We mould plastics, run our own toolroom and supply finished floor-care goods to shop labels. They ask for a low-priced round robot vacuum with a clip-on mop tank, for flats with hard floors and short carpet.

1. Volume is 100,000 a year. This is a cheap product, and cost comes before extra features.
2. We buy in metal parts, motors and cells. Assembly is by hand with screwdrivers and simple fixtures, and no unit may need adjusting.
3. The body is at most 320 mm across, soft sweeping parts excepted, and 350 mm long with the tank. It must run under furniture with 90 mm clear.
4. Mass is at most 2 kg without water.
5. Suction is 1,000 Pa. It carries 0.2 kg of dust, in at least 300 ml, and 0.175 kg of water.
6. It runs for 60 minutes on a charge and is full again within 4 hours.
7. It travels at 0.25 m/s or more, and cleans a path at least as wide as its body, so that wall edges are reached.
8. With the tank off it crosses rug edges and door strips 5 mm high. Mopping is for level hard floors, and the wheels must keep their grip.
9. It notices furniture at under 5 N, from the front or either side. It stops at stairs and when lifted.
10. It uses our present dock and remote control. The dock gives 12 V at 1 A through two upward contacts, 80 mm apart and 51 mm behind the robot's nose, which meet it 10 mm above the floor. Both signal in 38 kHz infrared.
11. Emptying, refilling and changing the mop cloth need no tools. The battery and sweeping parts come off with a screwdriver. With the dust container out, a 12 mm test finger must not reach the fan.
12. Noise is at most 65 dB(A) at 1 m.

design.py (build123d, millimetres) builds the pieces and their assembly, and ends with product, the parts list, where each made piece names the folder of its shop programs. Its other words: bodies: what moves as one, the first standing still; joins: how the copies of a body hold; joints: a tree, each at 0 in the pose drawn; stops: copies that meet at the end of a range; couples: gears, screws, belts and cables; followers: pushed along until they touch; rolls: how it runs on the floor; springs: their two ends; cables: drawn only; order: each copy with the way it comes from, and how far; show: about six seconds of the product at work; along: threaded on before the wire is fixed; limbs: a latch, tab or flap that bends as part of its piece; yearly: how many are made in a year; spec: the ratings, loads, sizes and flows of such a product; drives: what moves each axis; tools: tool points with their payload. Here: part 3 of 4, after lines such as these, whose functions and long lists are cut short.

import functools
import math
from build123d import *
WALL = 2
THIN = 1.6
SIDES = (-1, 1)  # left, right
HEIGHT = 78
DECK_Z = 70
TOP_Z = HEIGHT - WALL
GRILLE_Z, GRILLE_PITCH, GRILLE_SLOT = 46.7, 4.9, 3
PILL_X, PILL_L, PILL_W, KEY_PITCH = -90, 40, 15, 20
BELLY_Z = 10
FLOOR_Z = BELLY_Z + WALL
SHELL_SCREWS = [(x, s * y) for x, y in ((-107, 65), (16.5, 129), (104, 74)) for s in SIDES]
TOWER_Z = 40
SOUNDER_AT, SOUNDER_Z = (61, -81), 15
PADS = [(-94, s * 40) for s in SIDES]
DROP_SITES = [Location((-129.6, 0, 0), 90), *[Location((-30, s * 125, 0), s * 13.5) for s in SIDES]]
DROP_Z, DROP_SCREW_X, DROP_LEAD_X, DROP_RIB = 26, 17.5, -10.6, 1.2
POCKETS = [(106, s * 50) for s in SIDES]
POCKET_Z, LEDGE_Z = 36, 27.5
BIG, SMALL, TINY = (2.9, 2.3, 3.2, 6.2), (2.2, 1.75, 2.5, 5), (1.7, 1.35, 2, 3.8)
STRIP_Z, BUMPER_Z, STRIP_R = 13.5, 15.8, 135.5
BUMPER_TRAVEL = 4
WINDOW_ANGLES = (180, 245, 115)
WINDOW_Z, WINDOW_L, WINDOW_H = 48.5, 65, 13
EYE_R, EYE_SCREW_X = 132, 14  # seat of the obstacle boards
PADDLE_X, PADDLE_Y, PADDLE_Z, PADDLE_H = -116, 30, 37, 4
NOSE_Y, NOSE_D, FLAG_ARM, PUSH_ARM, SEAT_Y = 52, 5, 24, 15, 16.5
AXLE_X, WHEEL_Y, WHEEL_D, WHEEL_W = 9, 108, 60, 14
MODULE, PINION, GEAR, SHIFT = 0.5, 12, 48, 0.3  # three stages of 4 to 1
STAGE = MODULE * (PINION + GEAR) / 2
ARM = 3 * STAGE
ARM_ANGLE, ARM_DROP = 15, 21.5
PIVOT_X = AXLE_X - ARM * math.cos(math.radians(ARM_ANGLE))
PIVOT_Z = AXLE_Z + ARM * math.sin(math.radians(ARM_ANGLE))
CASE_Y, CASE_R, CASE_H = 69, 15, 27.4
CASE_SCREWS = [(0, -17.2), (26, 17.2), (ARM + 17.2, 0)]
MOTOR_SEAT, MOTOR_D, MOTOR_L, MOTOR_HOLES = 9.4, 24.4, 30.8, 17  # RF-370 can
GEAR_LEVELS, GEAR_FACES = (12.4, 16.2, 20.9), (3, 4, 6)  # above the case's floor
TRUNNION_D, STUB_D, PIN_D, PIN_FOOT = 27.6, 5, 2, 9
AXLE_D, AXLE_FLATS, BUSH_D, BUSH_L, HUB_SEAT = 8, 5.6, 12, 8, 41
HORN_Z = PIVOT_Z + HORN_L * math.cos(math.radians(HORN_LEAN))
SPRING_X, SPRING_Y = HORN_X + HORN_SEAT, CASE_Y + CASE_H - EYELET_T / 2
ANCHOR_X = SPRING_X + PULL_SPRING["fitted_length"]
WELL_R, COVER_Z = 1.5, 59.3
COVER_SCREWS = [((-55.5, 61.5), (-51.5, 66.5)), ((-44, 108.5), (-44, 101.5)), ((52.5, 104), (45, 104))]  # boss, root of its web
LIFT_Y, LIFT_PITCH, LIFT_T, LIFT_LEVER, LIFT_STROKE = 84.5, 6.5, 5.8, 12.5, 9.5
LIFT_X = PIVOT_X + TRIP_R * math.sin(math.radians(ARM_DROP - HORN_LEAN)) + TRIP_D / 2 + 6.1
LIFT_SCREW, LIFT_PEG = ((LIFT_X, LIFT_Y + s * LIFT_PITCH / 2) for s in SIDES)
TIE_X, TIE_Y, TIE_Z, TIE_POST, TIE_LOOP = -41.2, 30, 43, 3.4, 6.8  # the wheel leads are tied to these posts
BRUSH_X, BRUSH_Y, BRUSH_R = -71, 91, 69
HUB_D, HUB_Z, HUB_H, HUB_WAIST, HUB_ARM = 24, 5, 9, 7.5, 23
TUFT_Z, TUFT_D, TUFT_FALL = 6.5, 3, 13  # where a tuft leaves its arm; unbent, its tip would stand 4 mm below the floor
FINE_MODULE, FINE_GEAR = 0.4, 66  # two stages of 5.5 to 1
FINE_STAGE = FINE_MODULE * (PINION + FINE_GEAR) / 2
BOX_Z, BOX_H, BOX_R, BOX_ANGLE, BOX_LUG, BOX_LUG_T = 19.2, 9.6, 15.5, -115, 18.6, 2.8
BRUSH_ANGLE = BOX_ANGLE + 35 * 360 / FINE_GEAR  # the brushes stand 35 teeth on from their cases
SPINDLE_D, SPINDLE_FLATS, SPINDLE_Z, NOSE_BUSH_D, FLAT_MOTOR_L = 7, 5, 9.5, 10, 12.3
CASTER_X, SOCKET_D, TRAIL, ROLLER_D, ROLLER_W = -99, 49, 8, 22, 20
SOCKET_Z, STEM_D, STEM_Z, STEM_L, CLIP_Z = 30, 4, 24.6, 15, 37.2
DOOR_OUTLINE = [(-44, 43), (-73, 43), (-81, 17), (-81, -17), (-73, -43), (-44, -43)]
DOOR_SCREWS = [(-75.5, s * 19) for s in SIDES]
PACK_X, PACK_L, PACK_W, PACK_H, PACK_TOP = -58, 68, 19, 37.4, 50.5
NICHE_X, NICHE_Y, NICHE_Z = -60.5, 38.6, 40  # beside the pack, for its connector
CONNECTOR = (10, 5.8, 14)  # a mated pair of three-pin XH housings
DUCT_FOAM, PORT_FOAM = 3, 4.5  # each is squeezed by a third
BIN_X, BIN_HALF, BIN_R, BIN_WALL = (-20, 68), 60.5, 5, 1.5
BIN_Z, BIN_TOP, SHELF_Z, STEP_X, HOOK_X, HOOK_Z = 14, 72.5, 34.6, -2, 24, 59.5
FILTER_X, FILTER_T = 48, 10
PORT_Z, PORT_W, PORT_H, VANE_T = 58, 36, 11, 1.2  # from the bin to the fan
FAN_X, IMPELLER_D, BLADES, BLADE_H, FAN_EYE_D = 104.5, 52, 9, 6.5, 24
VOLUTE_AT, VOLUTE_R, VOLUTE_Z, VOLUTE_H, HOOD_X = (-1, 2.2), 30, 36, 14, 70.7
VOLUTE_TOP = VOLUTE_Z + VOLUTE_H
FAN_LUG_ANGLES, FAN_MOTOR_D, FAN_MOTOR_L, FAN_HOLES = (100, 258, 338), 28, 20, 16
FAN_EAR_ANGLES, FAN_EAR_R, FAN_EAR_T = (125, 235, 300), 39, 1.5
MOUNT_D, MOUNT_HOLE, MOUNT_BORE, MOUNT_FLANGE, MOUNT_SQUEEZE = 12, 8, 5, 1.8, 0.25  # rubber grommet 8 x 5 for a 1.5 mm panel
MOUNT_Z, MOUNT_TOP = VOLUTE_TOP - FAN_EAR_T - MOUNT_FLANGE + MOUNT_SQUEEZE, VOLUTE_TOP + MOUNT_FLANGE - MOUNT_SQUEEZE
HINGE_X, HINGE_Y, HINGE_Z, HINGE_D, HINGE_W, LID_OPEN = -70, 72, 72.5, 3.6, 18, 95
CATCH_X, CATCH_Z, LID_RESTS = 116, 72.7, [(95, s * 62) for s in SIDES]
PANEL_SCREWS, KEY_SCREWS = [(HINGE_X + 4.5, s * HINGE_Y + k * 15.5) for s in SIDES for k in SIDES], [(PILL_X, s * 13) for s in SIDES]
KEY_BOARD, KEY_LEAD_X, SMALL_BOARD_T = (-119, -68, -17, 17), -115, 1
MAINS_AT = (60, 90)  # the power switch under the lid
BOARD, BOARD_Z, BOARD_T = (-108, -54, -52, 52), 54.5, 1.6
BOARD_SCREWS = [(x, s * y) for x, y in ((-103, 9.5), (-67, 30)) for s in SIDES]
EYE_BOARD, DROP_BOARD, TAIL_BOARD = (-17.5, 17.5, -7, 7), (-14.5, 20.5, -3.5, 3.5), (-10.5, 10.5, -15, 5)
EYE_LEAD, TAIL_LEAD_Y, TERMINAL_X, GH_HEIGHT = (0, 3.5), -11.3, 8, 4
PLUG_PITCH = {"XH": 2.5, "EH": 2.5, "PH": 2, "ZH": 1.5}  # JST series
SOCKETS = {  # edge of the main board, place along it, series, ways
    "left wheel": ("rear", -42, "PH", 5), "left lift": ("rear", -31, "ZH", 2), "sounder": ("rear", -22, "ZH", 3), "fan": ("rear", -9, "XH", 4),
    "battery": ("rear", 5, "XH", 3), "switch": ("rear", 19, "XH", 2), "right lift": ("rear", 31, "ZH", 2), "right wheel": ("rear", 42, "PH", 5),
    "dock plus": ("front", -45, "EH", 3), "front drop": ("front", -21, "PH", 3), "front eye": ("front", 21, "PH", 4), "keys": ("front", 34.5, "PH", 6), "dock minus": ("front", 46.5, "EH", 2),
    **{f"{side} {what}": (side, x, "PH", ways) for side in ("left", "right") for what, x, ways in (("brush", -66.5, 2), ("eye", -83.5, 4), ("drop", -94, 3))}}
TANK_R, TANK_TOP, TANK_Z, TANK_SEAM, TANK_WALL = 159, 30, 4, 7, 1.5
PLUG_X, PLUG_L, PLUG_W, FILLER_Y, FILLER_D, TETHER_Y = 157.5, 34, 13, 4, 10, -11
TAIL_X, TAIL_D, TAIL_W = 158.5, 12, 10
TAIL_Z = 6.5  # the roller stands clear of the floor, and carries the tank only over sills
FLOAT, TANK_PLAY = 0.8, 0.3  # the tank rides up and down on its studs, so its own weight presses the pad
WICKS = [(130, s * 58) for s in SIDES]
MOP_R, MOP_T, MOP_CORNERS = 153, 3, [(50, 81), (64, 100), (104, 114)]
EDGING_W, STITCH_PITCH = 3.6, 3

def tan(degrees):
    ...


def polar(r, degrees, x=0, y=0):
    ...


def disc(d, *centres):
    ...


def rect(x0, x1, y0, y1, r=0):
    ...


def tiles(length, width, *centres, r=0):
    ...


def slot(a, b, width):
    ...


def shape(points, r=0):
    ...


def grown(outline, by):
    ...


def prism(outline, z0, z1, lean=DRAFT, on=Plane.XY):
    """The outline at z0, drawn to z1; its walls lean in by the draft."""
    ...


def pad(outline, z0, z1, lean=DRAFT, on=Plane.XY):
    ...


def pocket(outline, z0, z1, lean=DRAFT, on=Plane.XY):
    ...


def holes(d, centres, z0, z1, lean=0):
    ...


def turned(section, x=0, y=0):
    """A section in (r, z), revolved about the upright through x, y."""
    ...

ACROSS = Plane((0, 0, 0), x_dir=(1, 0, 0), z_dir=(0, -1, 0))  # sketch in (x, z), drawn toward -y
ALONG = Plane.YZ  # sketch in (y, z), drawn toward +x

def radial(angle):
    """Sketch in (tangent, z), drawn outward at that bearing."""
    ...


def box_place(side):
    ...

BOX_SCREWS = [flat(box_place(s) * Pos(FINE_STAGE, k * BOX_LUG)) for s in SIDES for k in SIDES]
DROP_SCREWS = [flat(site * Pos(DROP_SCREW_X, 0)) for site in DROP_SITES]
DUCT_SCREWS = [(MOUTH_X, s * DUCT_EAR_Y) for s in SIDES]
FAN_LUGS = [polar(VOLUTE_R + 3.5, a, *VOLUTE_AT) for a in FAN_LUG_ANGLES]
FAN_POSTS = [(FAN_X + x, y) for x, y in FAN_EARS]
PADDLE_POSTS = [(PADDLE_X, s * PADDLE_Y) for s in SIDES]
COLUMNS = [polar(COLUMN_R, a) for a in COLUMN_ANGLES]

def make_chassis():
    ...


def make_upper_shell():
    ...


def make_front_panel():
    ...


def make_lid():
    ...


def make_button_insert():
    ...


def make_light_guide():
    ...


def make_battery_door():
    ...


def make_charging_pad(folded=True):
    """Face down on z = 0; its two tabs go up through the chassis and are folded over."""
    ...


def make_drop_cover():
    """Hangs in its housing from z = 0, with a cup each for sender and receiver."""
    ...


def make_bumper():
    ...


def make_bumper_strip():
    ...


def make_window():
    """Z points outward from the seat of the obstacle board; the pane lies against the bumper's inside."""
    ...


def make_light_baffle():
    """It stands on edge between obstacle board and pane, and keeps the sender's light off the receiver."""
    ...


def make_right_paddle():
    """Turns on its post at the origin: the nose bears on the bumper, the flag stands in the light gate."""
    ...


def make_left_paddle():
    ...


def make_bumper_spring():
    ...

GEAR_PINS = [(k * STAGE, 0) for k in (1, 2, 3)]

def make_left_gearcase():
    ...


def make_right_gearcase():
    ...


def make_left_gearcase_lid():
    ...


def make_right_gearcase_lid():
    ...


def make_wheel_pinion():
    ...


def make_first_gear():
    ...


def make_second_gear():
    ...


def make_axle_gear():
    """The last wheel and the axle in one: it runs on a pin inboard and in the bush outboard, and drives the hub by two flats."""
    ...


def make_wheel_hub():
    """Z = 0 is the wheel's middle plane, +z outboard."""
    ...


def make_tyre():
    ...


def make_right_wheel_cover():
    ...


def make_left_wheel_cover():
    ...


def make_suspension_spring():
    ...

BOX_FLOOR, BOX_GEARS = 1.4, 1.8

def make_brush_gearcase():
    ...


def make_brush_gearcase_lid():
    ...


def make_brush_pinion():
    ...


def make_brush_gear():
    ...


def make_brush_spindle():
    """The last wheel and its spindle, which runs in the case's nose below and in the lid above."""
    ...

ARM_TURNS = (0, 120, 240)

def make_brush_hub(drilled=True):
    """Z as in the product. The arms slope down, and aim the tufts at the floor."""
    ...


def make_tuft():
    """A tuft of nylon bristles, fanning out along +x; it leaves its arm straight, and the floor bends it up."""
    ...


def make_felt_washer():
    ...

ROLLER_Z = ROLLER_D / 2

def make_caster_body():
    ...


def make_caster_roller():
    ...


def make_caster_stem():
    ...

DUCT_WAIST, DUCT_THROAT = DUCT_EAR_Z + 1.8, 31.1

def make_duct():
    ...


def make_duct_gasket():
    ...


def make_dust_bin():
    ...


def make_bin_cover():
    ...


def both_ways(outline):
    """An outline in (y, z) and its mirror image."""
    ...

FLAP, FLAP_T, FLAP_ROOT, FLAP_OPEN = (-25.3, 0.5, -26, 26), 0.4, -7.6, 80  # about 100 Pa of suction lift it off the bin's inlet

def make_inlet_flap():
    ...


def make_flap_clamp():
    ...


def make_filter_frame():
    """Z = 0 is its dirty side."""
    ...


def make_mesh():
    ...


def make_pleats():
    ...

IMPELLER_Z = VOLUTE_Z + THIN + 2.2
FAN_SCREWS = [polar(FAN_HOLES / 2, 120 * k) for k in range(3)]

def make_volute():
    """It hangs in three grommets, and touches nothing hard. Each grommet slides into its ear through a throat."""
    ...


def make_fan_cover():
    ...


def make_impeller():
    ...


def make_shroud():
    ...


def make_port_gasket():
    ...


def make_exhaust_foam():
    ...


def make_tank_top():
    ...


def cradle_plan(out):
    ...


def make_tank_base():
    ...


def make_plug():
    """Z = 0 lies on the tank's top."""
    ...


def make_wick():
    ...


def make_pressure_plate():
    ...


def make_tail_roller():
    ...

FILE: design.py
def make_roller_cradle():
    """Cemented into the tank's base, it shuts the roller's stubs in; z as in the product."""
    axle = TAIL_Z
    with BuildPart() as p:
        pad(cradle_plan(-0.05), axle - 1.6, axle + 1.35, 0)
        pad(cradle_plan(-0.05), axle + 1.35, axle + 1.65, 30)
        pad(cradle_plan(-0.05), axle - 1.6, TANK_Z - 0.8, 2)
        pocket(tiles(TAIL_D + 0.5, TAIL_W + 0.5, (TAIL_X, 0)), TANK_Z - 1, axle + 2, -1)
        pocket(tiles(3.2, TAIL_W + 10, (TAIL_X, 0)), axle - 1.6, axle + 2, -1)
    return p.part


def mop_plan():
    (x0, y0), (x1, y1), (x2, y2) = MOP_CORNERS
    far = (2 * x2 - x1, 2 * y2 - y1)
    half = [(x0, y0), (x1, y1), far, (180, far[1])]
    with BuildSketch() as s:
        add(disc(2 * MOP_R) & shape(half + [(x, -y) for x, y in half[::-1]]))
        add(rect(TAIL_X - 13, 180, -60, 60), mode=Mode.SUBTRACT)
        fillet(s.vertices(), 10)
    return s.sketch


def make_mop_pad():
    with BuildPart() as p:
        pad(mop_plan(), 0, MOP_T, 0)
    return p.part


def make_mop_edging():
    """A roll of thread round the pad, with a ridge at each stitch."""
    rim, stitch = mop_plan().face().outer_wire(), rect(0.4, EDGING_W, 0, TANK_Z, 1.5)
    count = round(rim.length / STITCH_PITCH)
    places = [Plane(rim @ (k / count), x_dir=(rim % (k / count)).cross(Vector(0, 0, 1)), z_dir=-(rim % (k / count))) for k in range(count)]
    with BuildPart() as p:
        pad(grown(mop_plan(), EDGING_W - 0.4) - mop_plan(), 0.4, TANK_Z - 0.4, 0)
        for level in (0, -1):
            fillet(p.faces().sort_by(Axis.Z)[level].outer_wire().edges(), 1.3)
        ridge = prism(stitch, -0.35 * STITCH_PITCH, 0.35 * STITCH_PITCH, 0)
        add([place.location * ridge for place in places])
    return p.part


def make_hook_tape():
    with BuildPart() as p:
        pad(tiles(16, 150), MOP_T, TANK_Z, 0)
    return p.part


# ---------------------------------------------------------------- bare boards
def board(outline, thickness, hole, centres):
    with BuildPart() as p:
        pad(rect(*outline, 1.5), 0, thickness, 0)
        holes(hole, centres, 0, thickness)
    return p.part


def make_main_board():
    return board(BOARD, BOARD_T, SMALL[2], BOARD_SCREWS)


def make_button_board():
    return board(KEY_BOARD, SMALL_BOARD_T, SMALL[2], KEY_SCREWS)


def make_obstacle_board():
    return board(EYE_BOARD, SMALL_BOARD_T, SMALL[2], [(s * EYE_SCREW_X, 0) for s in SIDES])


def make_drop_board():
    return board(DROP_BOARD, SMALL_BOARD_T, SMALL[2], [(DROP_SCREW_X, 0)])


def make_encoder_board():
    with BuildPart() as p:
        add(board(TAIL_BOARD, SMALL_BOARD_T, 3, [(0, 0)]))
        holes(1.8, [(s * TERMINAL_X, 0) for s in SIDES], 0, SMALL_BOARD_T)
    return p.part


# ---------------------------------------------------------------- bought parts, to their catalogue sizes
def make_screw(d, length, head, high, point):
    """Pan head with a cross recess; the origin is under the head."""
    with BuildPart() as p:
        add(turned(shape([(0, -length), (d / 2 - point * 0.4 * d, -length), (d / 2, point * 0.8 * d - length), (d / 2, 0), (head / 2, 0), (head / 2, 0.55 * high), (head / 3, high), (0, high)])))
        pocket(tiles(0.55 * head, 0.13 * head) + tiles(0.13 * head, 0.55 * head), high, 0.45 * high, 0)
    return p.part


def make_ring(outer, bore, length):
    with BuildPart() as p:
        pad(disc(outer) - disc(bore) if bore else disc(outer), 0, length, 0)
    return p.part


def make_fan_mount():
    """Rubber grommet; the ear lies in its groove, below z = 0."""
    with BuildPart() as p:
        pad(disc(MOUNT_D), 0, MOUNT_FLANGE, 0)
        pad(disc(MOUNT_D), -FAN_EAR_T, -FAN_EAR_T - MOUNT_FLANGE, 0)
        fillet(p.edges().filter_by(GeomType.CIRCLE), 0.7)
        pad(disc(MOUNT_HOLE), 0, -FAN_EAR_T, 0)
        holes(MOUNT_BORE, [(0, 0)], MOUNT_FLANGE, -FAN_EAR_T - MOUNT_FLANGE)
    return p.part


def make_dowel(d, length):
    with BuildPart() as p:
        pad(disc(d), 0, length, 0)
        chamfer(p.edges().filter_by(GeomType.CIRCLE), 0.2)
    return p.part


def make_e_clip():
    with BuildPart() as p:
        pad(disc(7) - disc(3.2) - shape([(0, -1.3), (4, -1.9), (4, 1.9), (0, 1.3)]), 0, 0.6, 0)
    return p.part


def make_can(d, length, boss, shaft, thread, screws, terminals):
    """A motor's case: its face is z = 0, the shaft points to +z."""
    with BuildPart() as p:
        pad(disc(d), 0, -length, 0)
        fillet(p.edges().filter_by(GeomType.CIRCLE), 0.8)
        pad(disc(boss), 0, 1.2, 0)
        pad(tiles(0.4, 1.5, *terminals), -length, -length - 2.5, 0)
        holes(shaft + 0.06, [(0, 0)], 1.2, -length)
        holes(thread, screws, 0, -3)
    return p.part


def make_rotor(d, front, back):
    with BuildPart() as p:
        pad(disc(d), -back, front, 0)
    return p.part


def make_battery():
    with BuildPart() as p:
        pad(slot((0, PACK_W / 2), (0, PACK_H - PACK_W / 2), PACK_W), -PACK_L / 2, PACK_L / 2, 0, ACROSS)
        fillet(p.edges().filter_by(lambda e: abs(abs((e @ 0.5).Y) - PACK_L / 2) < 0.01), 1)
    return p.part


def make_connector():
    """The wires leave along z."""
    wide, thick, long = CONNECTOR
    with BuildPart() as p:
        pad(tiles(wide, thick, r=0.5), 2, long, 0)
        pad(tiles(wide - 0.2, 4.1), 0, 2, 0)
    return p.part


def make_cable_tie():
    """Drawn tight round the z axis, with its tail cut off."""
    r = TIE_LOOP / 2
    with BuildPart() as p:
        pad(disc(TIE_LOOP + 2) + rect(-r - 1, 0, -r - 1, 0) - disc(TIE_LOOP), -1.25, 1.25, 0)
        pad(tiles(5, 3.6, (-r - 0.5, -r - 1.8), r=0.5), -2.35, 2.35, 0)
    return p.part


def make_battery_foam():
    with BuildPart() as p:
        pad(tiles(14, 60, r=2), 0, 2, 0)
    return p.part


def make_lift_switch():
    """Microswitch 12.8 x 6.5 x 5.8, lying on z = 0; its lever is on +y, its terminals on -y."""
    with BuildPart() as p:
        pad(rect(-6.4, 6.4, -1.5, 5, 0.4), 0, LIFT_T, 0)
        pad(tiles(0.5, 3.5, *[(k * 5.08, -3.25) for k in (-1, 0, 1)]), LIFT_T / 2 - 0.6, LIFT_T / 2 + 0.6, 0)
        holes(2, [(s * LIFT_PITCH / 2, 0) for s in SIDES], 0, LIFT_T)
        holes(1.3, [(-5.4, 5.3)], LIFT_T / 2 - 1.7, LIFT_T / 2 + 1.7)
    return p.part


def make_lift_lever():
    with BuildPart() as p:
        pad(Location((-5.4, 5.3, 0), LIFT_LEVER) * (disc(1.2) + rect(0, 10.8, -0.15, 0.15)), LIFT_T / 2 - 1.6, LIFT_T / 2 + 1.6, 0)
    return p.part


def make_light_gate():
    """Slotted photo interrupter, hanging from z = 0."""
    with BuildPart() as p:
        pad(tiles(13, 6.4), 0, -10.8, 0)
        pocket(tiles(5.2, 7), -2.8, -11, 0)
    return p.part


def make_sounder():
    return turned(shape([(8.4, 0), (10, 0), (10, 1), (7.3, 2.5), (5, 2.5), (5, 4), (0, 4), (0, 1.5), (5, 1.5)]))


def make_power_switch():
    """Rocker switch for a cut-out of 13.5 x 8.5; its bezel lies on z = 0."""
    with BuildPart() as p:
        pad(tiles(15, 10.5, r=0.8), 0, 1.5, 0)
        pad(shape([(-5, 1.5), (5, 1.5), (5, 4.2), (0, 2.8), (-5, 2)]), -3.4, 3.4, 0, ACROSS)
        pad(tiles(13.4, 8.4), 0, -10.5, 0)
        pad(both_ways(shape([(6.6, -WALL - 0.05), (7.2, -WALL - 0.05), (6.6, -6)])), -2, 2, 0, ACROSS)  # snap wings
        pad(tiles(0.6, 3.6, (-2.5, 0), (2.5, 0)), -10.5, -16, 0)
    return p.part


# ---------------------------------------------------------------- places
DOWN = Rot(180, 0, 0)
NAME = {-1: "left", 1: "right"}


def arm_place(side):
    along = (math.cos(math.radians(ARM_ANGLE)), 0, -math.sin(math.radians(ARM_ANGLE)))
    return Plane((PIVOT_X, side * CASE_Y, PIVOT_Z), x_dir=along, z_dir=(0, side, 0)).location


def wheel_place(side):
    return arm_place(side) * Pos(ARM, 0, WHEEL_Y - CASE_Y)


def tail_place(side):
    """The encoder board on the motor's terminals, its lead end downward."""
    return arm_place(side) * Pos(0, 0, MOTOR_SEAT - MOTOR_L - 0.3) * Rot(0, 0, 90 - 90 * side) * DOWN


def lift_place(side):
    return Plane((LIFT_X, side * LIFT_Y, COVER_Z + LIFT_T * (side < 0)), x_dir=(0, side, 0), z_dir=(0, 0, side)).location


def brush_place(side):
    return Location((BRUSH_X, side * BRUSH_Y, 0), side * BRUSH_ANGLE)


def brush_motor_place(side):
    return box_place(side) * Pos(2 * FINE_STAGE, 0, BOX_H + THIN) * DOWN


def window_place(angle):
    return radial(angle).location * Pos(0, WINDOW_Z, EYE_R)


def drop_board_place(site):
    return site * Pos(0, 0, DROP_Z + 1 + SMALL_BOARD_T) * DOWN


EDGES = {"front": (-1, 0), "rear": (1, 0), "left": (0, -1), "right": (0, 1)}


def socket_mouth(name, out=0):
    """A point on the axis of one of the main board's sockets, so far outside the board's edge."""
    edge, along = SOCKETS[name][:2]
    (dx, dy), reach = EDGES[edge], BOARD[list(EDGES).index(edge)]
    return [reach + dx * out if dx else along, reach + dy * out if dy else along, BOARD_Z + BOARD_T + 2.4]


def at(place, x=0, y=0, z=0):
    return [round(v, 3) for v in (place * Pos(x, y, z)).position]


def on(points, z, turn=Location()):
    return [Pos(x, y, z) * turn for x, y in points]


FAN, CASTER, FILTER = Pos(FAN_X, 0, 0), Pos(CASTER_X, 0, 0), ALONG.offset(FILTER_X).location
WHEEL_MOTOR_HOLES = [(0, s * MOTOR_HOLES / 2) for s in SIDES]
TERMINALS = [(s * TERMINAL_X, 0) for s in SIDES]
GATES = [(PADDLE_X + FLAG_ARM, s * PADDLE_Y) for s in SIDES]
KEYS = [(PILL_X + s * KEY_PITCH / 2, 0) for s in SIDES]

if __name__ == "__main__":
    tapping_big, fan_washer = make_screw(2.9, 9.5, 5.5, 2.4, 1), make_ring(9, 3.2, 0.8)
    tapping_small, tapping_panel, tapping_middle = (make_screw(2.2, n, 4.2, 1.8, 1) for n in (6.5, 8, 9.5))
    tapping_tiny, cable_tie, light_baffle = make_screw(1.7, 10, 3.2, 1.4, 1), make_cable_tie(), make_light_baffle()
    screw_m3, screw_m2 = make_screw(3, 4, 5.6, 2.4, 0.15), make_screw(2, 4, 4, 1.6, 0.15)
    wheel_motor = make_can(MOTOR_D, MOTOR_L, 6.4, 2, 3, WHEEL_MOTOR_HOLES, TERMINALS)
    brush_motor = make_can(MOTOR_D, FLAT_MOTOR_L, 6, 2, 2, WHEEL_MOTOR_HOLES, TERMINALS)
    fan_motor = make_can(FAN_MOTOR_D, FAN_MOTOR_L - 2.5, 8, 3, 2, FAN_SCREWS, [(x, -10) for x in (-2, 0, 2)])
    wheel_rotor, brush_rotor = make_rotor(2, 7.5, MOTOR_L + 6), make_rotor(2, 8, FLAT_MOTOR_L - 1)
    gear_pin, brush_pin, bush = make_dowel(PIN_D, 20), make_dowel(PIN_D, 12), make_ring(BUSH_D, AXLE_D, BUSH_L)
    magnet, encoder_magnet, touch_spring = make_ring(6, 0, 3), make_ring(9, 2.04, 2.5), make_ring(9, 8.2, HEIGHT - 1.5 - DECK_Z - SMALL_BOARD_T)
    charging_pad, drop_cover, drop_board, window, obstacle_board = make_charging_pad(), make_drop_cover(), make_drop_board(), make_window(), make_obstacle_board()
    bumper_spring, light_gate, suspension_spring = make_bumper_spring(), make_light_gate(), make_suspension_spring()
    wheel_pinion, first_gear, second_gear, axle_gear = make_wheel_pinion(), make_first_gear(), make_second_gear(), make_axle_gear()
    wheel_hub, tyre, encoder_board, lift_switch, lift_lever = make_wheel_hub(), make_tyre(), make_encoder_board(), make_lift_switch(), make_lift_lever()
    brush_gearcase, brush_lid, brush_pinion, brush_gear = make_brush_gearcase(), make_brush_gearcase_lid(), make_brush_pinion(), make_brush_gear()
    brush_spindle, brush_hub, tuft, felt_washer = make_brush_spindle(), make_brush_hub(), make_tuft(), make_felt_washer()
    fan_mount, wick, pressure_plate, hook_tape = make_fan_mount(), make_wick(), make_pressure_plate(), make_hook_tape()
    arms, boxes = [arm_place(s) for s in SIDES], [box_place(s) for s in SIDES]
    here = Location()

    assembly = Compound(children=[
        here * make_chassis(),  # Chassis-1
        here * make_upper_shell(),  # Upper shell-1
        here * make_front_panel(),  # Front panel-1
        here * make_lid(),  # Lid-1
        here * make_button_insert(),  # Button insert-1
        here * make_light_guide(),  # Light guide-1
        Pos(0, 0, DECK_Z) * make_button_board(),  # Button board-1
        *[place * touch_spring for place in on(KEYS, DECK_Z + SMALL_BOARD_T)],  # Touch spring
        *[place * tapping_panel for place in on(PANEL_SCREWS + KEY_SCREWS, DECK_Z - WALL, DOWN)],  # Panel screw
        *[Pos(CATCH_X, 0, z) * magnet for z in (CATCH_Z - 3, TOP_Z - 3)],  # Catch magnet
        Pos(*MAINS_AT, DECK_Z) * make_power_switch(),  # Power switch-1
        Pos(0, 0, GRILLE_Z) * make_exhaust_foam(),  # Exhaust foam-1
        *[place * tapping_big for place in on(SHELL_SCREWS, TOWER_Z - WALL, DOWN)],  # Shell screw

        here * make_bumper(),  # Bumper-1
        here * make_bumper_strip(),  # Bumper strip-1
        *[place * tapping_small for place in on(COLUMNS, STRIP_Z + 1, DOWN)],  # Strip screw
        *[window_place(a) * window for a in WINDOW_ANGLES],  # Window
        *[window_place(a) * Pos(0, 0, -SMALL_BOARD_T) * obstacle_board for a in WINDOW_ANGLES],  # Obstacle board
        *[window_place(a) * Rot(0, 90, 0) * light_baffle for a in WINDOW_ANGLES],  # Light baffle
        *[window_place(a) * Pos(s * EYE_SCREW_X, 0, -SMALL_BOARD_T) * DOWN * tapping_small for a in WINDOW_ANGLES for s in SIDES],  # Eye screw
        Pos(*PADDLE_POSTS[0], PADDLE_Z) * make_left_paddle(),  # Left paddle-1
        Pos(*PADDLE_POSTS[1], PADDLE_Z) * make_right_paddle(),  # Right paddle-1
        *[place * tapping_big for place in on(PADDLE_POSTS, PADDLE_Z + PADDLE_H + 0.3)],  # Paddle screw
        *[Pos(PADDLE_X + PUSH_ARM, s * SEAT_Y, PADDLE_Z + PADDLE_H / 2) * Rot(-90 * s, 0, 0) * bumper_spring for s in SIDES],  # Bumper spring

        Pos(0, 0, BOARD_Z) * make_main_board(),  # Main board-1
        *[place * light_gate for place in on(GATES, BOARD_Z)],  # Light gate
        *[place * tapping_small for place in on(BOARD_SCREWS, BOARD_Z + BOARD_T)],  # Board screw
        Pos(PACK_X, 0, PACK_TOP - PACK_H) * make_battery(),  # Battery-1
        Pos(NICHE_X, NICHE_Y, NICHE_Z - CONNECTOR[2]) * make_connector(),  # Battery connector-1
        Pos(PACK_X, 0, BELLY_Z + THIN) * make_battery_foam(),  # Battery foam-1
        here * make_battery_door(),  # Battery door-1
        *[place * tapping_small for place in on(DOOR_SCREWS, BELLY_Z + 2, DOWN)],  # Door screw
        *[place * charging_pad for place in on(PADS, BELLY_Z)],  # Charging pad
        *[site * Pos(0, 0, DROP_Z) * drop_cover for site in DROP_SITES],  # Drop cover
        *[drop_board_place(site) * drop_board for site in DROP_SITES],  # Drop board
        *[place * tapping_small for place in on(DROP_SCREWS, DROP_Z + 1 + SMALL_BOARD_T)],  # Drop screw
        Pos(*SOUNDER_AT, SOUNDER_Z) * make_sounder(),  # Sounder-1

        arms[0] * make_left_gearcase(),  # Left gearcase-1
        arms[1] * make_right_gearcase(),  # Right gearcase-1
        arms[0] * make_left_gearcase_lid(),  # Left gearcase lid-1
        arms[1] * make_right_gearcase_lid(),  # Right gearcase lid-1
        *[arm_place(s) * Pos(x, -s * y, CASE_H + THIN) * tapping_small for s in SIDES for x, y in CASE_SCREWS],  # Case screw
        *[arm * Pos(0, 0, MOTOR_SEAT) * wheel_motor for arm in arms],  # Wheel motor
        *[arm * Pos(0, 0, MOTOR_SEAT) * wheel_rotor for arm in arms],  # Wheel rotor
        *[arm * place * screw_m3 for arm in arms for place in on(WHEEL_MOTOR_HOLES, MOTOR_SEAT + THIN)],  # Wheel motor screw
        *[tail_place(s) * encoder_board for s in SIDES],  # Encoder board
        *[tail_place(s) * Pos(0, 0, SMALL_BOARD_T + 2.2) * encoder_magnet for s in SIDES],  # Encoder magnet
        *[arm * Pos(0, 0, GEAR_LEVELS[0] - 0.5) * wheel_pinion for arm in arms],  # Wheel pinion
        *[arm * Pos(*GEAR_PINS[0], GEAR_LEVELS[0]) * first_gear for arm in arms],  # First gear
        *[arm * Pos(*GEAR_PINS[1], GEAR_LEVELS[1]) * second_gear for arm in arms],  # Second gear
        *[arm * Pos(*GEAR_PINS[2], GEAR_LEVELS[2]) * axle_gear for arm in arms],  # Axle gear
        *[arm * place * gear_pin for arm in arms for place in on(GEAR_PINS, PIN_FOOT)],  # Gear pin
        *[arm * Pos(ARM, 0, CASE_H) * bush for arm in arms],  # Axle bush
        *[wheel_place(s) * wheel_hub for s in SIDES],  # Wheel hub
        *[wheel_place(s) * tyre for s in SIDES],  # Tyre
        *[arm * Pos(ARM, 0, HUB_SEAT + 2) * tapping_big for arm in arms],  # Wheel screw
        here * make_left_wheel_cover(),  # Left wheel cover-1
        here * make_right_wheel_cover(),  # Right wheel cover-1
        *[Pos(x, s * y, PIVOT_Z + WALL) * tapping_big for s in SIDES for (x, y), _ in COVER_SCREWS],  # Cover screw
        *[Pos(SPRING_X, s * SPRING_Y, HORN_Z) * Rot(0, 90, 0) * suspension_spring for s in SIDES],  # Suspension spring
        *[lift_place(s) * lift_switch for s in SIDES],  # Lift switch
        *[lift_place(s) * lift_lever for s in SIDES],  # Lift lever
        *[Pos(LIFT_X, s * LIFT_SCREW[1], COVER_Z + LIFT_T) * tapping_tiny for s in SIDES],  # Lift screw
        *[Pos(TIE_X + (TIE_LOOP - TIE_POST) / 2 - 0.05, s * TIE_Y, TIE_Z) * Rot(0, 0, 135 - 45 * s) * cable_tie for s in SIDES],  # Cable tie

        *[box * brush_gearcase for box in boxes],  # Brush gearcase
        *[box * brush_lid for box in boxes],  # Brush gearcase lid
        *[box * Pos(FINE_STAGE, 0, 0) * brush_pin for box in boxes],  # Brush pin
        *[brush_place(s) * Pos(0, 0, BOX_Z + BOX_GEARS) * brush_spindle for s in SIDES],  # Brush spindle
        *[box * Pos(FINE_STAGE, 0, BOX_GEARS + 6.5) * Rot(0, 180, 0) * brush_gear for box in boxes],  # Brush gear
        *[box * Pos(2 * FINE_STAGE, 0, BOX_GEARS + 3.6) * brush_pinion for box in boxes],  # Brush pinion
        *[brush_motor_place(s) * brush_motor for s in SIDES],  # Brush motor
        *[brush_motor_place(s) * brush_rotor for s in SIDES],  # Brush rotor
        *[brush_motor_place(s) * place * screw_m2 for s in SIDES for place in on(WHEEL_MOTOR_HOLES, THIN)],  # Brush motor screw
        *[place * tapping_middle for place in on(BOX_SCREWS, BOX_Z + BOX_H + THIN)],  # Brush case screw
        *[brush_place(s) * Pos(0, 0, HUB_Z + HUB_H) * felt_washer for s in SIDES],  # Felt washer
        *[brush_place(s) * brush_hub for s in SIDES],  # Brush hub
        *[brush_place(s) * Rot(0, 0, a) * tuft for s in SIDES for a in ARM_TURNS],  # Tuft
        *[brush_place(s) * Pos(0, 0, SPINDLE_Z - 1.6) * DOWN * tapping_small for s in SIDES],  # Brush screw

        CASTER * make_caster_body(),  # Caster body-1
        CASTER * Pos(TRAIL, 0, ROLLER_Z) * Rot(90, 0, 0) * make_caster_roller(),  # Caster roller-1
        CASTER * Pos(TRAIL, 16, ROLLER_Z) * Rot(90, 0, 0) * make_dowel(3, 32),  # Caster pin-1
        CASTER * Pos(0, 0, STEM_Z) * make_caster_stem(),  # Caster stem-1
        CASTER * Pos(0, 0, SOCKET_Z - 0.8) * make_ring(9, 4.3, 0.8),  # Caster washer-1
        CASTER * Pos(0, 0, CLIP_Z) * Rot(0, 0, 180) * make_e_clip(),  # Caster clip-1

        here * make_duct(),  # Duct-1
        *[place * tapping_small for place in on(DUCT_SCREWS, DUCT_WAIST)],  # Duct screw
        Pos(0, 0, SHELF_Z - DUCT_FOAM) * make_duct_gasket(),  # Duct gasket-1
        here * make_dust_bin(),  # Dust bin-1
        here * make_bin_cover(),  # Bin cover-1
        Pos(0, 0, SHELF_Z + BIN_WALL) * make_inlet_flap(),  # Inlet flap-1
        Pos(0, 0, SHELF_Z + BIN_WALL + FLAP_T) * make_flap_clamp(),  # Flap clamp-1
        FILTER * make_filter_frame(),  # Filter frame-1
        FILTER * make_mesh(),  # Mesh filter-1
        FILTER * make_pleats(),  # Pleated filter-1
        Pos(BIN_X[1] - (BIN_TOP - PORT_Z) * tan(1), 0, PORT_Z) * Rot(0, 1, 0) * ALONG.location * make_port_gasket(),  # Port gasket-1
        FAN * make_volute(),  # Volute-1
        FAN * make_fan_cover(),  # Fan cover-1
        FAN * Pos(0, 0, IMPELLER_Z) * make_impeller(),  # Impeller-1
        FAN * Pos(0, 0, IMPELLER_Z + 1.3 + BLADE_H) * make_shroud(),  # Shroud-1
        FAN * Pos(0, 0, VOLUTE_Z) * fan_motor,  # Fan motor-1
        FAN * Pos(0, 0, VOLUTE_Z) * make_rotor(3, 10.5, FAN_MOTOR_L - 4),  # Fan rotor-1
        *[FAN * place * screw_m2 for place in on(FAN_SCREWS, VOLUTE_Z + THIN)],  # Fan motor screw
        *[FAN * place * tapping_small for place in on(FAN_LUGS, VOLUTE_TOP + THIN)],  # Fan cover screw
        *[place * fan_mount for place in on(FAN_POSTS, VOLUTE_TOP)],  # Fan mount
        *[place * fan_washer for place in on(FAN_POSTS, MOUNT_TOP)],  # Fan washer
        *[place * tapping_big for place in on(FAN_POSTS, MOUNT_TOP + 0.8)],  # Fan screw

        here * make_tank_top(),  # Tank top-1
        here * make_tank_base(),  # Tank base-1
        Pos(PLUG_X, 0, TANK_TOP) * make_plug(),  # Plug-1
        *[place * wick for place in on(WICKS, TANK_Z + TANK_WALL)],  # Wick
        *[place * pressure_plate for place in on(WICKS, TANK_Z + TANK_WALL + 1.7)],  # Pressure plate
        Pos(TAIL_X, 0, TAIL_Z) * Rot(90, 0, 0) * make_tail_roller(),  # Tail roller-1
        here * make_roller_cradle(),  # Roller cradle-1
        *[Pos(x, 0, 0) * hook_tape for x in (70, 110)],  # Hook tape
        here * make_mop_pad(),  # Mop pad-1
        here * make_mop_edging(),  # Mop edging-1
    ])


# ---------------------------------------------------------------- product
SATIN, BLACK, WHITE = "#2e2e31 plastic", "#1c1c1e plastic", "#ece9df plastic"


def made(material, finish, *names, **more):
    return {name: {"folder": name.lower().replace(" ", "_"), "material": material, "finish": finish, **more} for name in names}


def standard(size, *names, **more):
    return {name: {"bought": size, **more} for name in names}


def motor(name, rotor, size, grams, thread, pitch, centres):
    threads = [{"male": False, "d": thread, "pitch": pitch, "from": [x, y, 0], "to": [x, y, -3]} for x, y in centres]
    return {name: {"bought": size, "material": "steel", "finish": "zinc steel", "grams": grams, "threads": threads}, rotor: {"bought": size, "material": "steel", "finish": "steel", "grams": round(grams / 45, 1)}}


PIECES = {
    **made("ABS", SATIN, "Chassis", "Upper shell", "Front panel", "Lid", "Bumper", "Bumper strip", "Battery door"),
    **made("ABS", BLACK, "Left gearcase", "Right gearcase", "Left gearcase lid", "Right gearcase lid", "Left wheel cover", "Right wheel cover", "Wheel hub",
           "Duct", "Volute", "Fan cover", "Tank base", "Roller cradle", "Pressure plate"),
    **made("ABS", WHITE, "Filter frame", "Flap clamp"),
    **made("ABS", "clear", "Dust bin", "Bin cover"),
    **made("ABS", "clear #4a4038", "Tank top"),
    **made("PC", "#35353a plastic", "Button insert"),
    **made("PC", "clear", "Light guide"),
    **made("PC", "#5a1518 plastic", "Window"),
    **made("PC", "#3c3a3e plastic", "Drop cover"),
    **made("acetal (POM)", WHITE, "Left paddle", "Right paddle", "First gear", "Axle gear", "Brush gear"),
    **made("acetal (POM)", BLACK, "Brush gearcase", "Brush gearcase lid", "Caster body", "Tail roller"),
    **made("PA6", WHITE, "Wheel pinion", "Second gear", "Brush pinion", "Brush spindle"),
    **made("PA6", BLACK, "Caster roller"),
    **made("PA6", "#2350a8 plastic", "Brush hub"),
    **made("PA6-GF30", "grey plastic", "Impeller", "Shroud"),
    **made("TPE", "black rubber", "Tyre"),
    **made("silicone", "#f26a1b plastic", "Plug"),
    **made("silicone", "black rubber", "Inlet flap"),
    **made("foam", BLACK, "Duct gasket", "Port gasket", "Battery foam", "Exhaust foam", "Light baffle"),
    **made("felt", "white", "Felt washer", "Wick"),
    **made("fabric", "#e4e6ee", "Mop pad"),
    **made("brass C260", "nickel", "Charging pad", set=True),
    **made("cold-heading steel C10C", "zinc steel", "Caster stem"),
    **made("stainless steel 304", "stainless steel", "Bumper spring", "Suspension spring"),
    **made("FR4", "blue", "Main board"),
    **made("FR4", "green", "Button board", "Obstacle board", "Drop board", "Encoder board"),
    **standard("TAPPING 2.9x9.5", "Shell screw", "Cover screw", "Wheel screw", "Paddle screw", "Fan screw"),
    **standard("large or penny washer ISO7093 M3, 9 x 0.8, zinc steel", "Fan washer", material="steel", finish="zinc steel", grams=0.35),
    **standard("rubber grommet for an 8 mm hole, 8 x 5, 1.5 mm panel", "Fan mount", material="rubber", finish="black rubber", grams=0.5, flexible=True),
    **standard("TAPPING 2.2x6.5", "Strip screw", "Eye screw", "Board screw", "Door screw", "Drop screw", "Case screw", "Brush screw", "Duct screw", "Fan cover screw"),
    **standard("TAPPING 2.2x8", "Panel screw"),
    **standard("TAPPING 1.7x10", "Lift screw"),
    **standard("TAPPING 2.2x9.5", "Brush case screw"),
    **standard("ISO7045 M3x4", "Wheel motor screw"),  # the motors' screws are bought with a patch of thread lock
    **standard("ISO7045 M2x4", "Brush motor screw", "Fan motor screw"),
    **standard("ISO2338 2x20", "Gear pin"),
    **standard("ISO2338 2x12", "Brush pin"),
    **standard("grooved pin 3 x 32, steel, ISO 8745", "Caster pin", material="steel", finish="zinc steel", grams=1.8),  # its grooves are not drawn
    **standard("ISO7089 M4", "Caster washer"),
    **standard("DIN6799 3.2", "Caster clip"),
    **standard("MAGNET 6x3", "Catch magnet"),
    **standard("sintered bronze bush 8 x 12 x 8", "Axle bush", material="sintered bronze", finish="bronze", grams=3.3),
    # The motors' knurled shaft ends are drawn plain
    **motor("Wheel motor", "Wheel rotor", "brushed DC motor 370, 7.4 V 2 W, 6100 rpm at 2.2 mN m, stall 9 mN m at 1 A, knurled shaft end, rear shaft", 47, 3, 0.5, WHEEL_MOTOR_HOLES),
    **motor("Brush motor", "Brush rotor", "brushed DC motor 300, 7.4 V 0.7 W, 4500 rpm at 0.9 mN m, stall 4 mN m at 0.4 A, knurled shaft end", 21.6, 2, 0.4, WHEEL_MOTOR_HOLES),

    **motor("Fan motor", "Fan rotor", "brushless fan motor 28 x 18 with built-in driver, 7.4 V 9 W, 16000 rpm at 4 mN m, knurled shaft end", 42, 2, 0.4, FAN_SCREWS),
    **standard("ferrite encoder ring magnet 9 x 2 x 2.5, 6 poles", "Encoder magnet", material="ferrite", finish="dark grey", grams=0.7),
    **standard("subminiature microswitch with lever, 13 x 6, 3 A", "Lift switch", material="pbt", finish="black plastic", grams=0.5),
    **standard("subminiature microswitch with lever, 13 x 6, 3 A", "Lift lever", material="stainless steel 301", finish="stainless steel", grams=0.1),
    **standard("slotted photo interrupter ITR9608", "Light gate", material="plastic", finish="black plastic", grams=0.7),
    **standard("touch key spring 9 x 7 free length, tinned", "Touch spring", material="steel", finish="tin", grams=0.2, flexible=True),
    **standard("rocker switch 15 x 10.5, 1-pole, 3 A", "Power switch", material="plastic", finish="black plastic", grams=2),
    **standard("mylar sounder, 20 mm, 32 ohm, 0.25 W", "Sounder", material="steel", finish="zinc steel", grams=2.5),
    **standard("lithium-ion battery pack 2S1P 18650, 7.4 V 2000 mAh, with protection board and thermistor", "Battery", material="cells", finish="#2f6fc4 plastic", grams=96),
    **standard("wire-to-wire connector XH, 3 pins, 3 A", "Battery connector", material="PA6", finish="white plastic", grams=0.8),  # plug and socket as one
    **standard("cable tie 2.5 x 100, nylon, 80 N", "Cable tie", material="pa66", finish="white plastic", grams=0.3, flexible=True),
    **standard("nylon bristle tuft 54 long, with anchor wire", "Tuft", material="PA6", finish="#3a3a3c plastic", grams=0.5, flexible=True),
    **standard("nylon filter mesh, 100 mesh", "Mesh filter", material="PA6", finish="grey", grams=0.7),
    **standard("pleated filter paper E10, 112 x 53 x 8", "Pleated filter", material="paper", finish="white", grams=5),
    **standard("self-adhesive hook tape 16 x 150", "Hook tape", material="fabric", finish="black", grams=1),
    **standard("overlock edging, polyester thread", "Mop edging", material="fabric", finish="#a9c8e4", grams=3),
}

X, Y, Z = [1, 0, 0], [0, 1, 0], [0, 0, 1]
UP, UNDER, AHEAD, BEHIND = Z, [0, 0, -1], [-1, 0, 0], X
bodies, joints, joins, couples, followers, stops, springs, drives, order = {"frame": []}, [], [], [], [], [], [], [], []


def copies(name, *numbers):
    return [f"{name}-{n}" for n in numbers]


def share(name, n, each):
    """The copies that belong to the nth of several like groups."""
    return copies(name, *range(each * (n - 1) + 1, each * n + 1))


def hinge(name, base, members, centre, axis, **more):
    bodies[name] = members
    joints.append({"name": name, "type": "hinge", "on": base, "moves": name, "at": list(centre), "axis": axis, **more})


def put(what, way=None, travel=30, **more):
    return {"put": [what] if isinstance(what, str) else what, **({"from": way, "travel": travel} if way else {}), **more}


def group(name, *steps):
    order.append({"group": name, "steps": list(steps)})
    return "@" + name


def join(how, holder, *others):
    joins.extend([other, holder, how] for other in others)


# Bumper, lid, bin, caster and fan
bodies["bumper"] = ["Bumper-1", "Bumper strip-1", *share("Strip screw", 1, 6), *share("Window", 1, 3), *share("Obstacle board", 1, 3), *share("Light baffle", 1, 3), *share("Eye screw", 1, 6)]
joints.append({"name": "bumper", "type": "slide", "on": "frame", "moves": "bumper", "at": [0, 0, WINDOW_Z], "axis": X, "range": [0, BUMPER_TRAVEL]})
hinge("lid", "frame", ["Lid-1", "Catch magnet-2"], (HINGE_X, 0, HINGE_Z), [0, -1, 0], range=[0, LID_OPEN], holds_by="hand")  # two magnets keep it shut, its weight keeps it open
bodies["bin"] = ["Dust bin-1", "Bin cover-1", "Inlet flap-1", "Flap clamp-1", "Filter frame-1", "Mesh filter-1", "Pleated filter-1", "Port gasket-1", "Duct gasket-1"]
# The bin's weight and the shut lid keep it down
joints.append({"name": "bin", "type": "slide", "on": "frame", "moves": "bin", "at": [HOOK_X, 0, BIN_Z], "axis": Z, "range": [0, 66], "after": {"lid": LID_OPEN}, "comes_out": True, "holds_by": "hand"})
hinge("caster swivel", "frame", ["Caster body-1", "Caster stem-1", "Caster pin-1", "Caster washer-1", "Caster clip-1"], (CASTER_X, 0, SOCKET_Z), Z)
hinge("caster roller", "caster swivel", ["Caster roller-1"], (CASTER_X + TRAIL, 0, ROLLER_Z), Y)
bodies["tank"] = ["Tank top-1", "Tank base-1", "Plug-1", *copies("Wick", 1, 2), *copies("Pressure plate", 1, 2), "Roller cradle-1", *copies("Hook tape", 1, 2), "Mop pad-1", "Mop edging-1"]
# The floor carries the tank, 1 N empty and 2.7 N full, on the pad; when the robot is lifted it hangs on its clips
joints.append({"name": "tank", "type": "slide", "on": "frame", "moves": "tank", "at": [POCKETS[0][0], 0, LEDGE_Z], "axis": Z, "range": [-FLOAT, FLOAT], "holds_by": "load", "lifted": True})
stops += [{"joint": "tank", "at": z, "between": ["Tank top-1", "Chassis-1"]} for z in (-FLOAT, FLOAT)]
hinge("tail roller", "tank", ["Tail roller-1"], (TAIL_X, 0, TAIL_Z), Y)
hinge("fan", "frame", ["Fan rotor-1", "Impeller-1", "Shroud-1"], (FAN_X, 0, VOLUTE_Z), UNDER)
drives.append({"joint": "fan", "by": ["Fan motor-1", "Fan rotor-1"], "rated": 0.004, "peak": 0.008, "speed": 96000})
stops += [{"joint": "bumper", "at": 0, "between": ["Bumper strip-1", "Chassis-1"]}, {"joint": "bumper", "at": BUMPER_TRAVEL, "between": ["Bumper-1", "Chassis-1"]},
          {"joint": "lid", "at": 0, "between": ["Lid-1", "Upper shell-1"]}, {"joint": "lid", "at": LID_OPEN, "between": ["Lid-1", "Front panel-1"]},
          {"joint": "bin", "at": 0, "between": ["Dust bin-1", "Upper shell-1"]}]
join("weld", "Bumper-1", *share("Window", 1, 3))
join("glue", "Lid-1", "Catch magnet-2")
join("glue", "Upper shell-1", "Catch magnet-1")
join("glue", "Button insert-1", "Light guide-1")
join("snap", "Upper shell-1", "Power switch-1")
join("glue", "Upper shell-1", "Exhaust foam-1")
join("solder", "Button board-1", *copies("Touch spring", 1, 2))
join("solder", "Main board-1", *copies("Light gate", 1, 2))
join("stake", "Chassis-1", *copies("Charging pad", 1, 2))  # their tabs are folded over
join("glue", "Chassis-1", "Sounder-1")
join("glue", "Battery door-1", "Battery foam-1")
join("press", "Caster body-1", "Caster stem-1", "Caster pin-1")
join("snap", "Caster stem-1", "Caster clip-1")
join("snap", "Dust bin-1", "Bin cover-1", "Filter frame-1")
join("glue", "Filter frame-1", "Mesh filter-1", "Pleated filter-1")
join("glue", "Dust bin-1", "Port gasket-1", "Duct gasket-1", "Flap clamp-1")
join("press", "Fan rotor-1", "Impeller-1")
join("weld", "Impeller-1", "Shroud-1")
join("snap", "Volute-1", *share("Fan mount", 1, 3))
join("weld", "Tank base-1", "Tank top-1")
join("glue", "Tank base-1", "Roller cradle-1")
join("press", "Tank top-1", "Plug-1")
join("snap", "Chassis-1", "Tank top-1")
join("glue", "Tank base-1", *copies("Hook tape", 1, 2))
join("sew", "Mop pad-1", "Mop edging-1")
join("sew", "Mop pad-1", *copies("Hook tape", 1, 2))  # the pad clings to the hooks, and peels off for washing

order += [put("Chassis-1"), put(copies("Charging pad", 1, 2), UNDER, 10), put("Sounder-1", UP), put(share("Drop cover", 1, 3), UP), put(share("Drop board", 1, 3), UP), put(share("Drop screw", 1, 3), UP)]
caster = group("caster", put("Caster body-1"), put("Caster stem-1", UNDER, 40), put("Caster roller-1", UNDER), put("Caster pin-1", Y, 45), put("Caster washer-1", UP, 15))
order += [put(caster, UNDER, 40), put("Caster clip-1", path=[[10, 0, 0], [0, 0, 30]])]

for n, s in enumerate(SIDES, 1):
    side, out, inward, arm, box = NAME[s], [0, s, 0], [0, -s, 0], arm_place(s), box_place(s)
    one = lambda *names: [f"{name}-{n}" for name in names]
    case, case_lid, cover, paddle = (f"{side.title()} {what}-1" for what in ("gearcase", "gearcase lid", "wheel cover", "paddle"))

    # Wheel: 6100 rpm through 64 to 1 gives 95 rpm, 0.3 m/s
    hinge(f"{side} arm", "frame", [case, case_lid, *one("Wheel motor", "Encoder board", "Axle bush"), *share("Case screw", n, 3), *share("Gear pin", n, 3), *share("Wheel motor screw", n, 2)],
          at(arm), Y, range=[0, ARM_DROP], lifted=True)
    hinge(f"{side} wheel", f"{side} arm", one("Axle gear", "Wheel hub", "Tyre", "Wheel screw"), at(wheel_place(s)), [0, -1, 0])
    hinge(f"{side} second gear", f"{side} arm", one("Second gear"), at(arm, 2 * STAGE, 0, GEAR_LEVELS[1]), [0, -1, 0])
    hinge(f"{side} first gear", f"{side} arm", one("First gear"), at(arm, STAGE, 0, GEAR_LEVELS[0]), [0, -1, 0])
    hinge(f"{side} wheel rotor", f"{side} arm", one("Wheel rotor", "Wheel pinion", "Encoder magnet"), at(arm, z=MOTOR_SEAT), [0, -1, 0])
    for follows, drive, pair in (("second gear", "wheel", ("Second gear", "Axle gear")), ("first gear", "second gear", ("First gear", "Second gear")), ("wheel rotor", "first gear", ("Wheel pinion", "First gear"))):
        couples.append({"follows": f"{side} {follows}", "drive": f"{side} {drive}", "ratio": -GEAR / PINION, "between": one(*pair)})
    drives.append({"joint": f"{side} wheel", "by": one("Wheel motor", "Wheel rotor"), "rated": 0.1, "peak": 0.4, "speed": 570})
    stops += [{"joint": f"{side} arm", "at": angle, "between": [case, cover]} for angle in (0, ARM_DROP)]
    springs.append({"copy": f"Suspension spring-{n}", "from": [f"{side} arm", [SPRING_X, s * SPRING_Y, HORN_Z]], "to": ["frame", [ANCHOR_X, s * SPRING_Y, HORN_Z]]})
    hinge(f"{side} lift lever", "frame", one("Lift lever"), at(lift_place(s), -5.4, 5.3, LIFT_T / 2), [0, 0, -s], range=[0, LIFT_STROKE])
    followers.append({"joint": f"{side} lift lever", "between": [f"Lift lever-{n}", case], "toward": -1})
    join("press", case, *share("Gear pin", n, 3))  # the lid and the axle shut them in
    join("press", case_lid, *one("Axle bush"))  # between the axle's collar and the hub
    join("press", f"Wheel rotor-{n}", *one("Wheel pinion"))
    join("glue", f"Wheel rotor-{n}", *one("Encoder magnet"))
    join("solder", f"Wheel motor-{n}", *one("Encoder board"))
    join("snap", f"Wheel hub-{n}", *one("Tyre"))
    join("tie", "Chassis-1", *one("Cable tie"))
    lid = group(f"{side} case lid", put(case_lid), put(one("Axle bush"), out, 12))
    wheel = group(f"{side} wheel", put(one("Wheel hub")), put(one("Tyre"), out, 20))
    module = group(f"{side} wheel module", put(case), put(share("Gear pin", n, 3), out), put(one("Wheel motor", "Wheel rotor"), inward), put(share("Wheel motor screw", n, 2), out),
                   put(one("Wheel pinion"), out), put(one("Encoder board"), inward, 10), put(one("Encoder magnet"), inward, 10), put(one("First gear"), out), put(one("Second gear"), out),
                   put(one("Axle gear"), out), put(lid, out), put(share("Case screw", n, 3), out, 10), put(wheel, out, 20), put(one("Wheel screw"), out, 15))
    order += [put(module, UP, 65), put(cover, UP), put(share("Cover screw", n, 3), UP), put(one("Lift switch", "Lift lever"), UP, 10), put(one("Lift screw"), UP, 15), put(one("Suspension spring"), UP, 10),
              put(one("Cable tie"), in_place="tied")]

    # Brush: 4500 rpm through 30.25 to 1 gives 149 rpm
    hinge(f"{side} brush", "frame", [*one("Brush spindle", "Brush hub", "Brush screw", "Felt washer"), *share("Tuft", n, 3)], at(box), [0, 0, s])
    hinge(f"{side} brush gear", "frame", one("Brush gear"), at(box, FINE_STAGE, 0, 4), [0, 0, s])
    hinge(f"{side} brush rotor", "frame", one("Brush rotor", "Brush pinion"), at(box, 2 * FINE_STAGE, 0, BOX_H), [0, 0, s])
    for follows, drive, pair in (("brush gear", "brush", ("Brush gear", "Brush spindle")), ("brush rotor", "brush gear", ("Brush pinion", "Brush gear"))):
        couples.append({"follows": f"{side} {follows}", "drive": f"{side} {drive}", "ratio": -FINE_GEAR / PINION, "between": one(*pair)})
    drives.append({"joint": f"{side} brush", "by": one("Brush motor", "Brush rotor"), "rated": 0.022, "peak": 0.09, "speed": 890})
    join("press", f"Brush gearcase-{n}", *one("Brush pin"))  # the lid carries its other end
    join("press", f"Brush rotor-{n}", *one("Brush pinion"))
    join("press", f"Brush hub-{n}", *share("Tuft", n, 3))  # each tuft's anchor wire bites into the wall of its hole
    lid = group(f"{side} brush motor", put(one("Brush gearcase lid")), put(one("Brush motor", "Brush rotor"), UP, 15), put(share("Brush motor screw", n, 2), UNDER, 10), put(one("Brush pinion"), UNDER, 10))
    gears = group(f"{side} brush drive", put(one("Brush gearcase")), put(one("Brush pin"), UP, 15), put(one("Brush spindle"), UP), put(one("Brush gear"), UP, 15), put(lid, UP, 15))
    order += [put(gears, UP, 50), put(share("Brush case screw", n, 2), UP)]

    # Bumper paddle
    hinge(f"{side} paddle", "frame", [paddle], (*PADDLE_POSTS[n - 1], PADDLE_Z), [0, 0, -s], range=[0, 15])
    followers.append({"joint": f"{side} paddle", "between": [paddle, "Bumper-1"], "toward": -1})
    seat = lambda y: [PADDLE_X + PUSH_ARM, s * y, PADDLE_Z + PADDLE_H / 2]
    springs.append({"copy": f"Bumper spring-{n}", "from": ["frame", seat(SEAT_Y)], "to": [f"{side} paddle", seat(PADDLE_Y - PADDLE_H / 2)]})
    order += [put(paddle, UP), put(one("Paddle screw"), UP), put(one("Bumper spring"), UP, 20)]

impeller = group("impeller", put("Impeller-1"), put("Shroud-1", UP, 10))
fan = group("fan", put("Volute-1"), put(["Fan motor-1", "Fan rotor-1"], UNDER, 15), put(share("Fan motor screw", 1, 3), UP), put(impeller, UP), put("Fan cover-1", UP),
            put(share("Fan cover screw", 1, 3), UP), *[put(f"Fan mount-{n}", [*polar(1, a), 0], 15) for n, a in enumerate(FAN_EAR_ANGLES, 1)])
main = group("main board", put("Main board-1"), put(copies("Light gate", 1, 2), UNDER, 10))
keys = group("button board", put("Button board-1"), put(copies("Touch spring", 1, 2), UP, 10))
cassette = group("filter", put("Filter frame-1"), put("Mesh filter-1", BEHIND, 15), put("Pleated filter-1", BEHIND, 15))
dust_bin = group("bin", put("Dust bin-1"), put("Port gasket-1", BEHIND, 10), put("Duct gasket-1", UNDER, 25), put("Inlet flap-1", UP, 45), put("Flap clamp-1", UP, 45), put(cassette, UP, 60), put("Bin cover-1", UP, 15))
insert = group("insert", put("Button insert-1"), put("Light guide-1", UNDER, 10))
lid = group("lid", put("Lid-1"), put("Catch magnet-2", UNDER, 10))
top = group("top", put("Upper shell-1"), put("Catch magnet-1", UP, 10), put("Power switch-1", UP), put("Exhaust foam-1", path=[[-10, 0, 0], [0, 0, -45]]), put(keys, UP, 10), put(insert, UP, 10),
            put(dust_bin, UP, 70), put(lid, UP), put("Front panel-1", UP, 15), put(share("Panel screw", 1, 6), UNDER, 15))
eyes = []
for n, angle in enumerate(WINDOW_ANGLES, 1):
    inward = [*polar(-1, angle), 0]
    join("glue", f"Obstacle board-{n}", f"Light baffle-{n}")
    eye = group(f"eye {n}", put(f"Obstacle board-{n}"), put(f"Light baffle-{n}", [*polar(1, angle), 0], 10))
    eyes += [put(f"Window-{n}", inward, 15), put(eye, inward, 15), put(share("Eye screw", n, 2), inward, 15)]
bumper = group("bumper", put("Bumper-1"), *eyes)
order += [put("Duct-1", UP, 40), put(copies("Duct screw", 1, 2), UP), put(fan, UP, 45), put(share("Fan washer", 1, 3), UP), put(share("Fan screw", 1, 3), UP),
          put("Battery connector-1", UNDER, 35), put(main, UP), put(share("Board screw", 1, 4), UP, 10),
          put(top, UP, 70), put(share("Shell screw", 1, 6), UNDER, 40),
          put(bumper, AHEAD, 150), put("Bumper strip-1", UNDER), put(share("Strip screw", 1, 6), UNDER, 10), put("Battery-1", UNDER, 45)]
door = group("door", put("Battery door-1"), put("Battery foam-1", UP, 10))
order += [put(door, [-0.7, 0, -0.7], 20, turn={"at": [DOOR_OUTLINE[0][0], 0, FLOOR_Z], "axis": [0, -1, 0], "angle": 25}), put(copies("Door screw", 1, 2), UNDER, 10)]
for n, s in enumerate(SIDES, 1):
    brush = group(f"{NAME[s]} brush", put(f"Brush hub-{n}"), *[put(tuft, [*polar(1, s * BRUSH_ANGLE + a), -tan(TUFT_FALL)], 12) for tuft, a in zip(share("Tuft", n, 3), ARM_TURNS)])
    order += [put(f"Felt washer-{n}", UNDER, 15), put(brush, UNDER, 15), put(f"Brush screw-{n}", UNDER, 10)]
mop = group("mop", put("Mop pad-1"), put("Mop edging-1", in_place="threaded"))  # it is sewn round the pad
tank = group("tank", put("Tank base-1"), put(copies("Wick", 1, 2), UP, 10), put(copies("Pressure plate", 1, 2), UP, 10), put("Tank top-1", UP), put("Tail roller-1", UNDER, 15),
             put("Roller cradle-1", UNDER, 15), put("Plug-1", UP, 15), put(copies("Hook tape", 1, 2), UNDER, 5), put(mop, UNDER, 10))
order.append(put(tank, UNDER, 35))

# Electrics
# Rails: 12 V 1 A from the dock, by the charging pads, to an LTC4002 charger, which needs no controller: it wakes a flat pack with a trickle, gives 0.83 A up to
# 8.4 V, and reads the thermistor. 7.4 V from the battery (protected), by a 3 A fuse and the power switch, 1.9 A at work and 3.5 A for the moment in which both
# wheels stall; a switched branch of it, 25 mA, for the encoders and light gates, which is off in sleep; 3.3 V 0.25 A from the main board's regulator.
# Wheel motors, 0.27 A: a DRV8251 bridge each, limited to 1 A; their Hall encoders go to the controller in the same five-wire lead.
# Brush motors, 0.1 A: one AO3400A with a flyback diode, and a 0.16 A polyfuse and two wires each. Fan, 1.2 A: its own driver; three wires for supply and speed.
# Obstacle boards (four wires), drop boards (three), lift switches (two, in series; each opens at full drop) and touch keys (five) go to the controller's inputs; the light gates
# sit on the main board. Sounder: an AO3400A; two wires. There are no brakes; the power switch cuts all drives.
# A hard pull also swings the trailing arms down, so the controller lets the wheels rest before it takes an open lift loop for a lifted robot.
CABLES = []  # each lead ends in a crimped JST plug, which is not drawn
WIRE_COLOURS = ("red", "black", "yellow", "white", "blue")
PACK_COLOURS = ("red", "yellow", "black")  # plus, thermistor, minus


def wires(starts, heading, way, ends, last, body="frame", d=1, colours=WIRE_COLOURS):
    """A round bundle: its wires leave starts along heading, pass the points of way, and reach ends along last."""
    starts, ends, count = [Vector(p) for p in starts], [Vector(p) for p in ends], len(starts)
    points = [(starts[0] + starts[-1]) / 2, *map(Vector, way), (ends[0] + ends[-1]) / 2]
    course = lambda a, b, c: ((b - a).normalized() + (c - b).normalized()).normalized()
    headings = [Vector(heading).normalized(), *map(course, points, points[1:], points[2:]), Vector(last).normalized()]
    across, pins = ([starts[-1] - starts[0]], ends[-1] - ends[0]) if count > 1 else ([Vector(1, 0, 0)], Vector(0, 1, 0))
    for h in headings[1:]:
        across.append((across[-1] - h * h.dot(across[-1])).normalized())
    twist = math.degrees(math.atan2(across[-1].cross(pins).dot(headings[-1]), across[-1].dot(pins)))
    radius = (d + 0.05) / 2 / math.sin(math.pi / count) if count > 1 else 0
    for k, (start, end) in enumerate(zip(starts, ends)):
        clock = 180 + (k + 1) // 2 * 360 / count * (-1) ** k
        run = [start, *[p + a.rotate(Axis((0, 0, 0), h), clock + twist * n / (len(points) - 1)) * radius for n, (p, a, h) in enumerate(zip(points, across, headings))][1:-1], end]
        through = [["frame" if n else body, [round(v, 2) for v in p], [round(v, 2) for v in h]] for n, (p, h) in enumerate(zip(run, headings))]
        CABLES.append({"d": d, "finish": colours[k] + " plastic", "through": through})


def lead(socket, starts, heading, way, body="frame", d=1, colours=WIRE_COLOURS):
    """A bundle that ends in its plug on the main board."""
    edge, _, series, ways = SOCKETS[socket]
    outward = Vector(EDGES[edge])
    mouth, pins = Vector(socket_mouth(socket, -2.7 if series == "XH" else 0.3)), Vector(0, 0, 1).cross(outward)
    ends = [mouth + pins * (k - (ways - 1) / 2) * PLUG_PITCH[series] for k in range(len(starts))]
    wires(starts, heading, way, ends, -outward, body, d, colours[socket == "dock minus":])


def row(place, count, pitch=2):
    return [at(place, (k - (count - 1) / 2) * pitch) for k in range(count)]


def loop(x, y, r, z0, z1, first, last):
    """Points of a coiled length of slack, from the angle first to the angle last."""
    count = abs(last - first) // 90
    return [(*polar(r, first + (last - first) * k / count, x, y), z0 + (z1 - z0) * k / count) for k in range(count + 1)]


def eye_lead(socket, angle, way):
    lead(socket, row(window_place(angle) * Pos(*EYE_LEAD, -SMALL_BOARD_T - GH_HEIGHT), 4, 1.25), polar(-1, angle), way, "bumper")


def drop_lead(socket, site, way):
    lead(socket, row(drop_board_place(site) * Location((DROP_LEAD_X, 0, -0.3), 90), 3), UP, way)
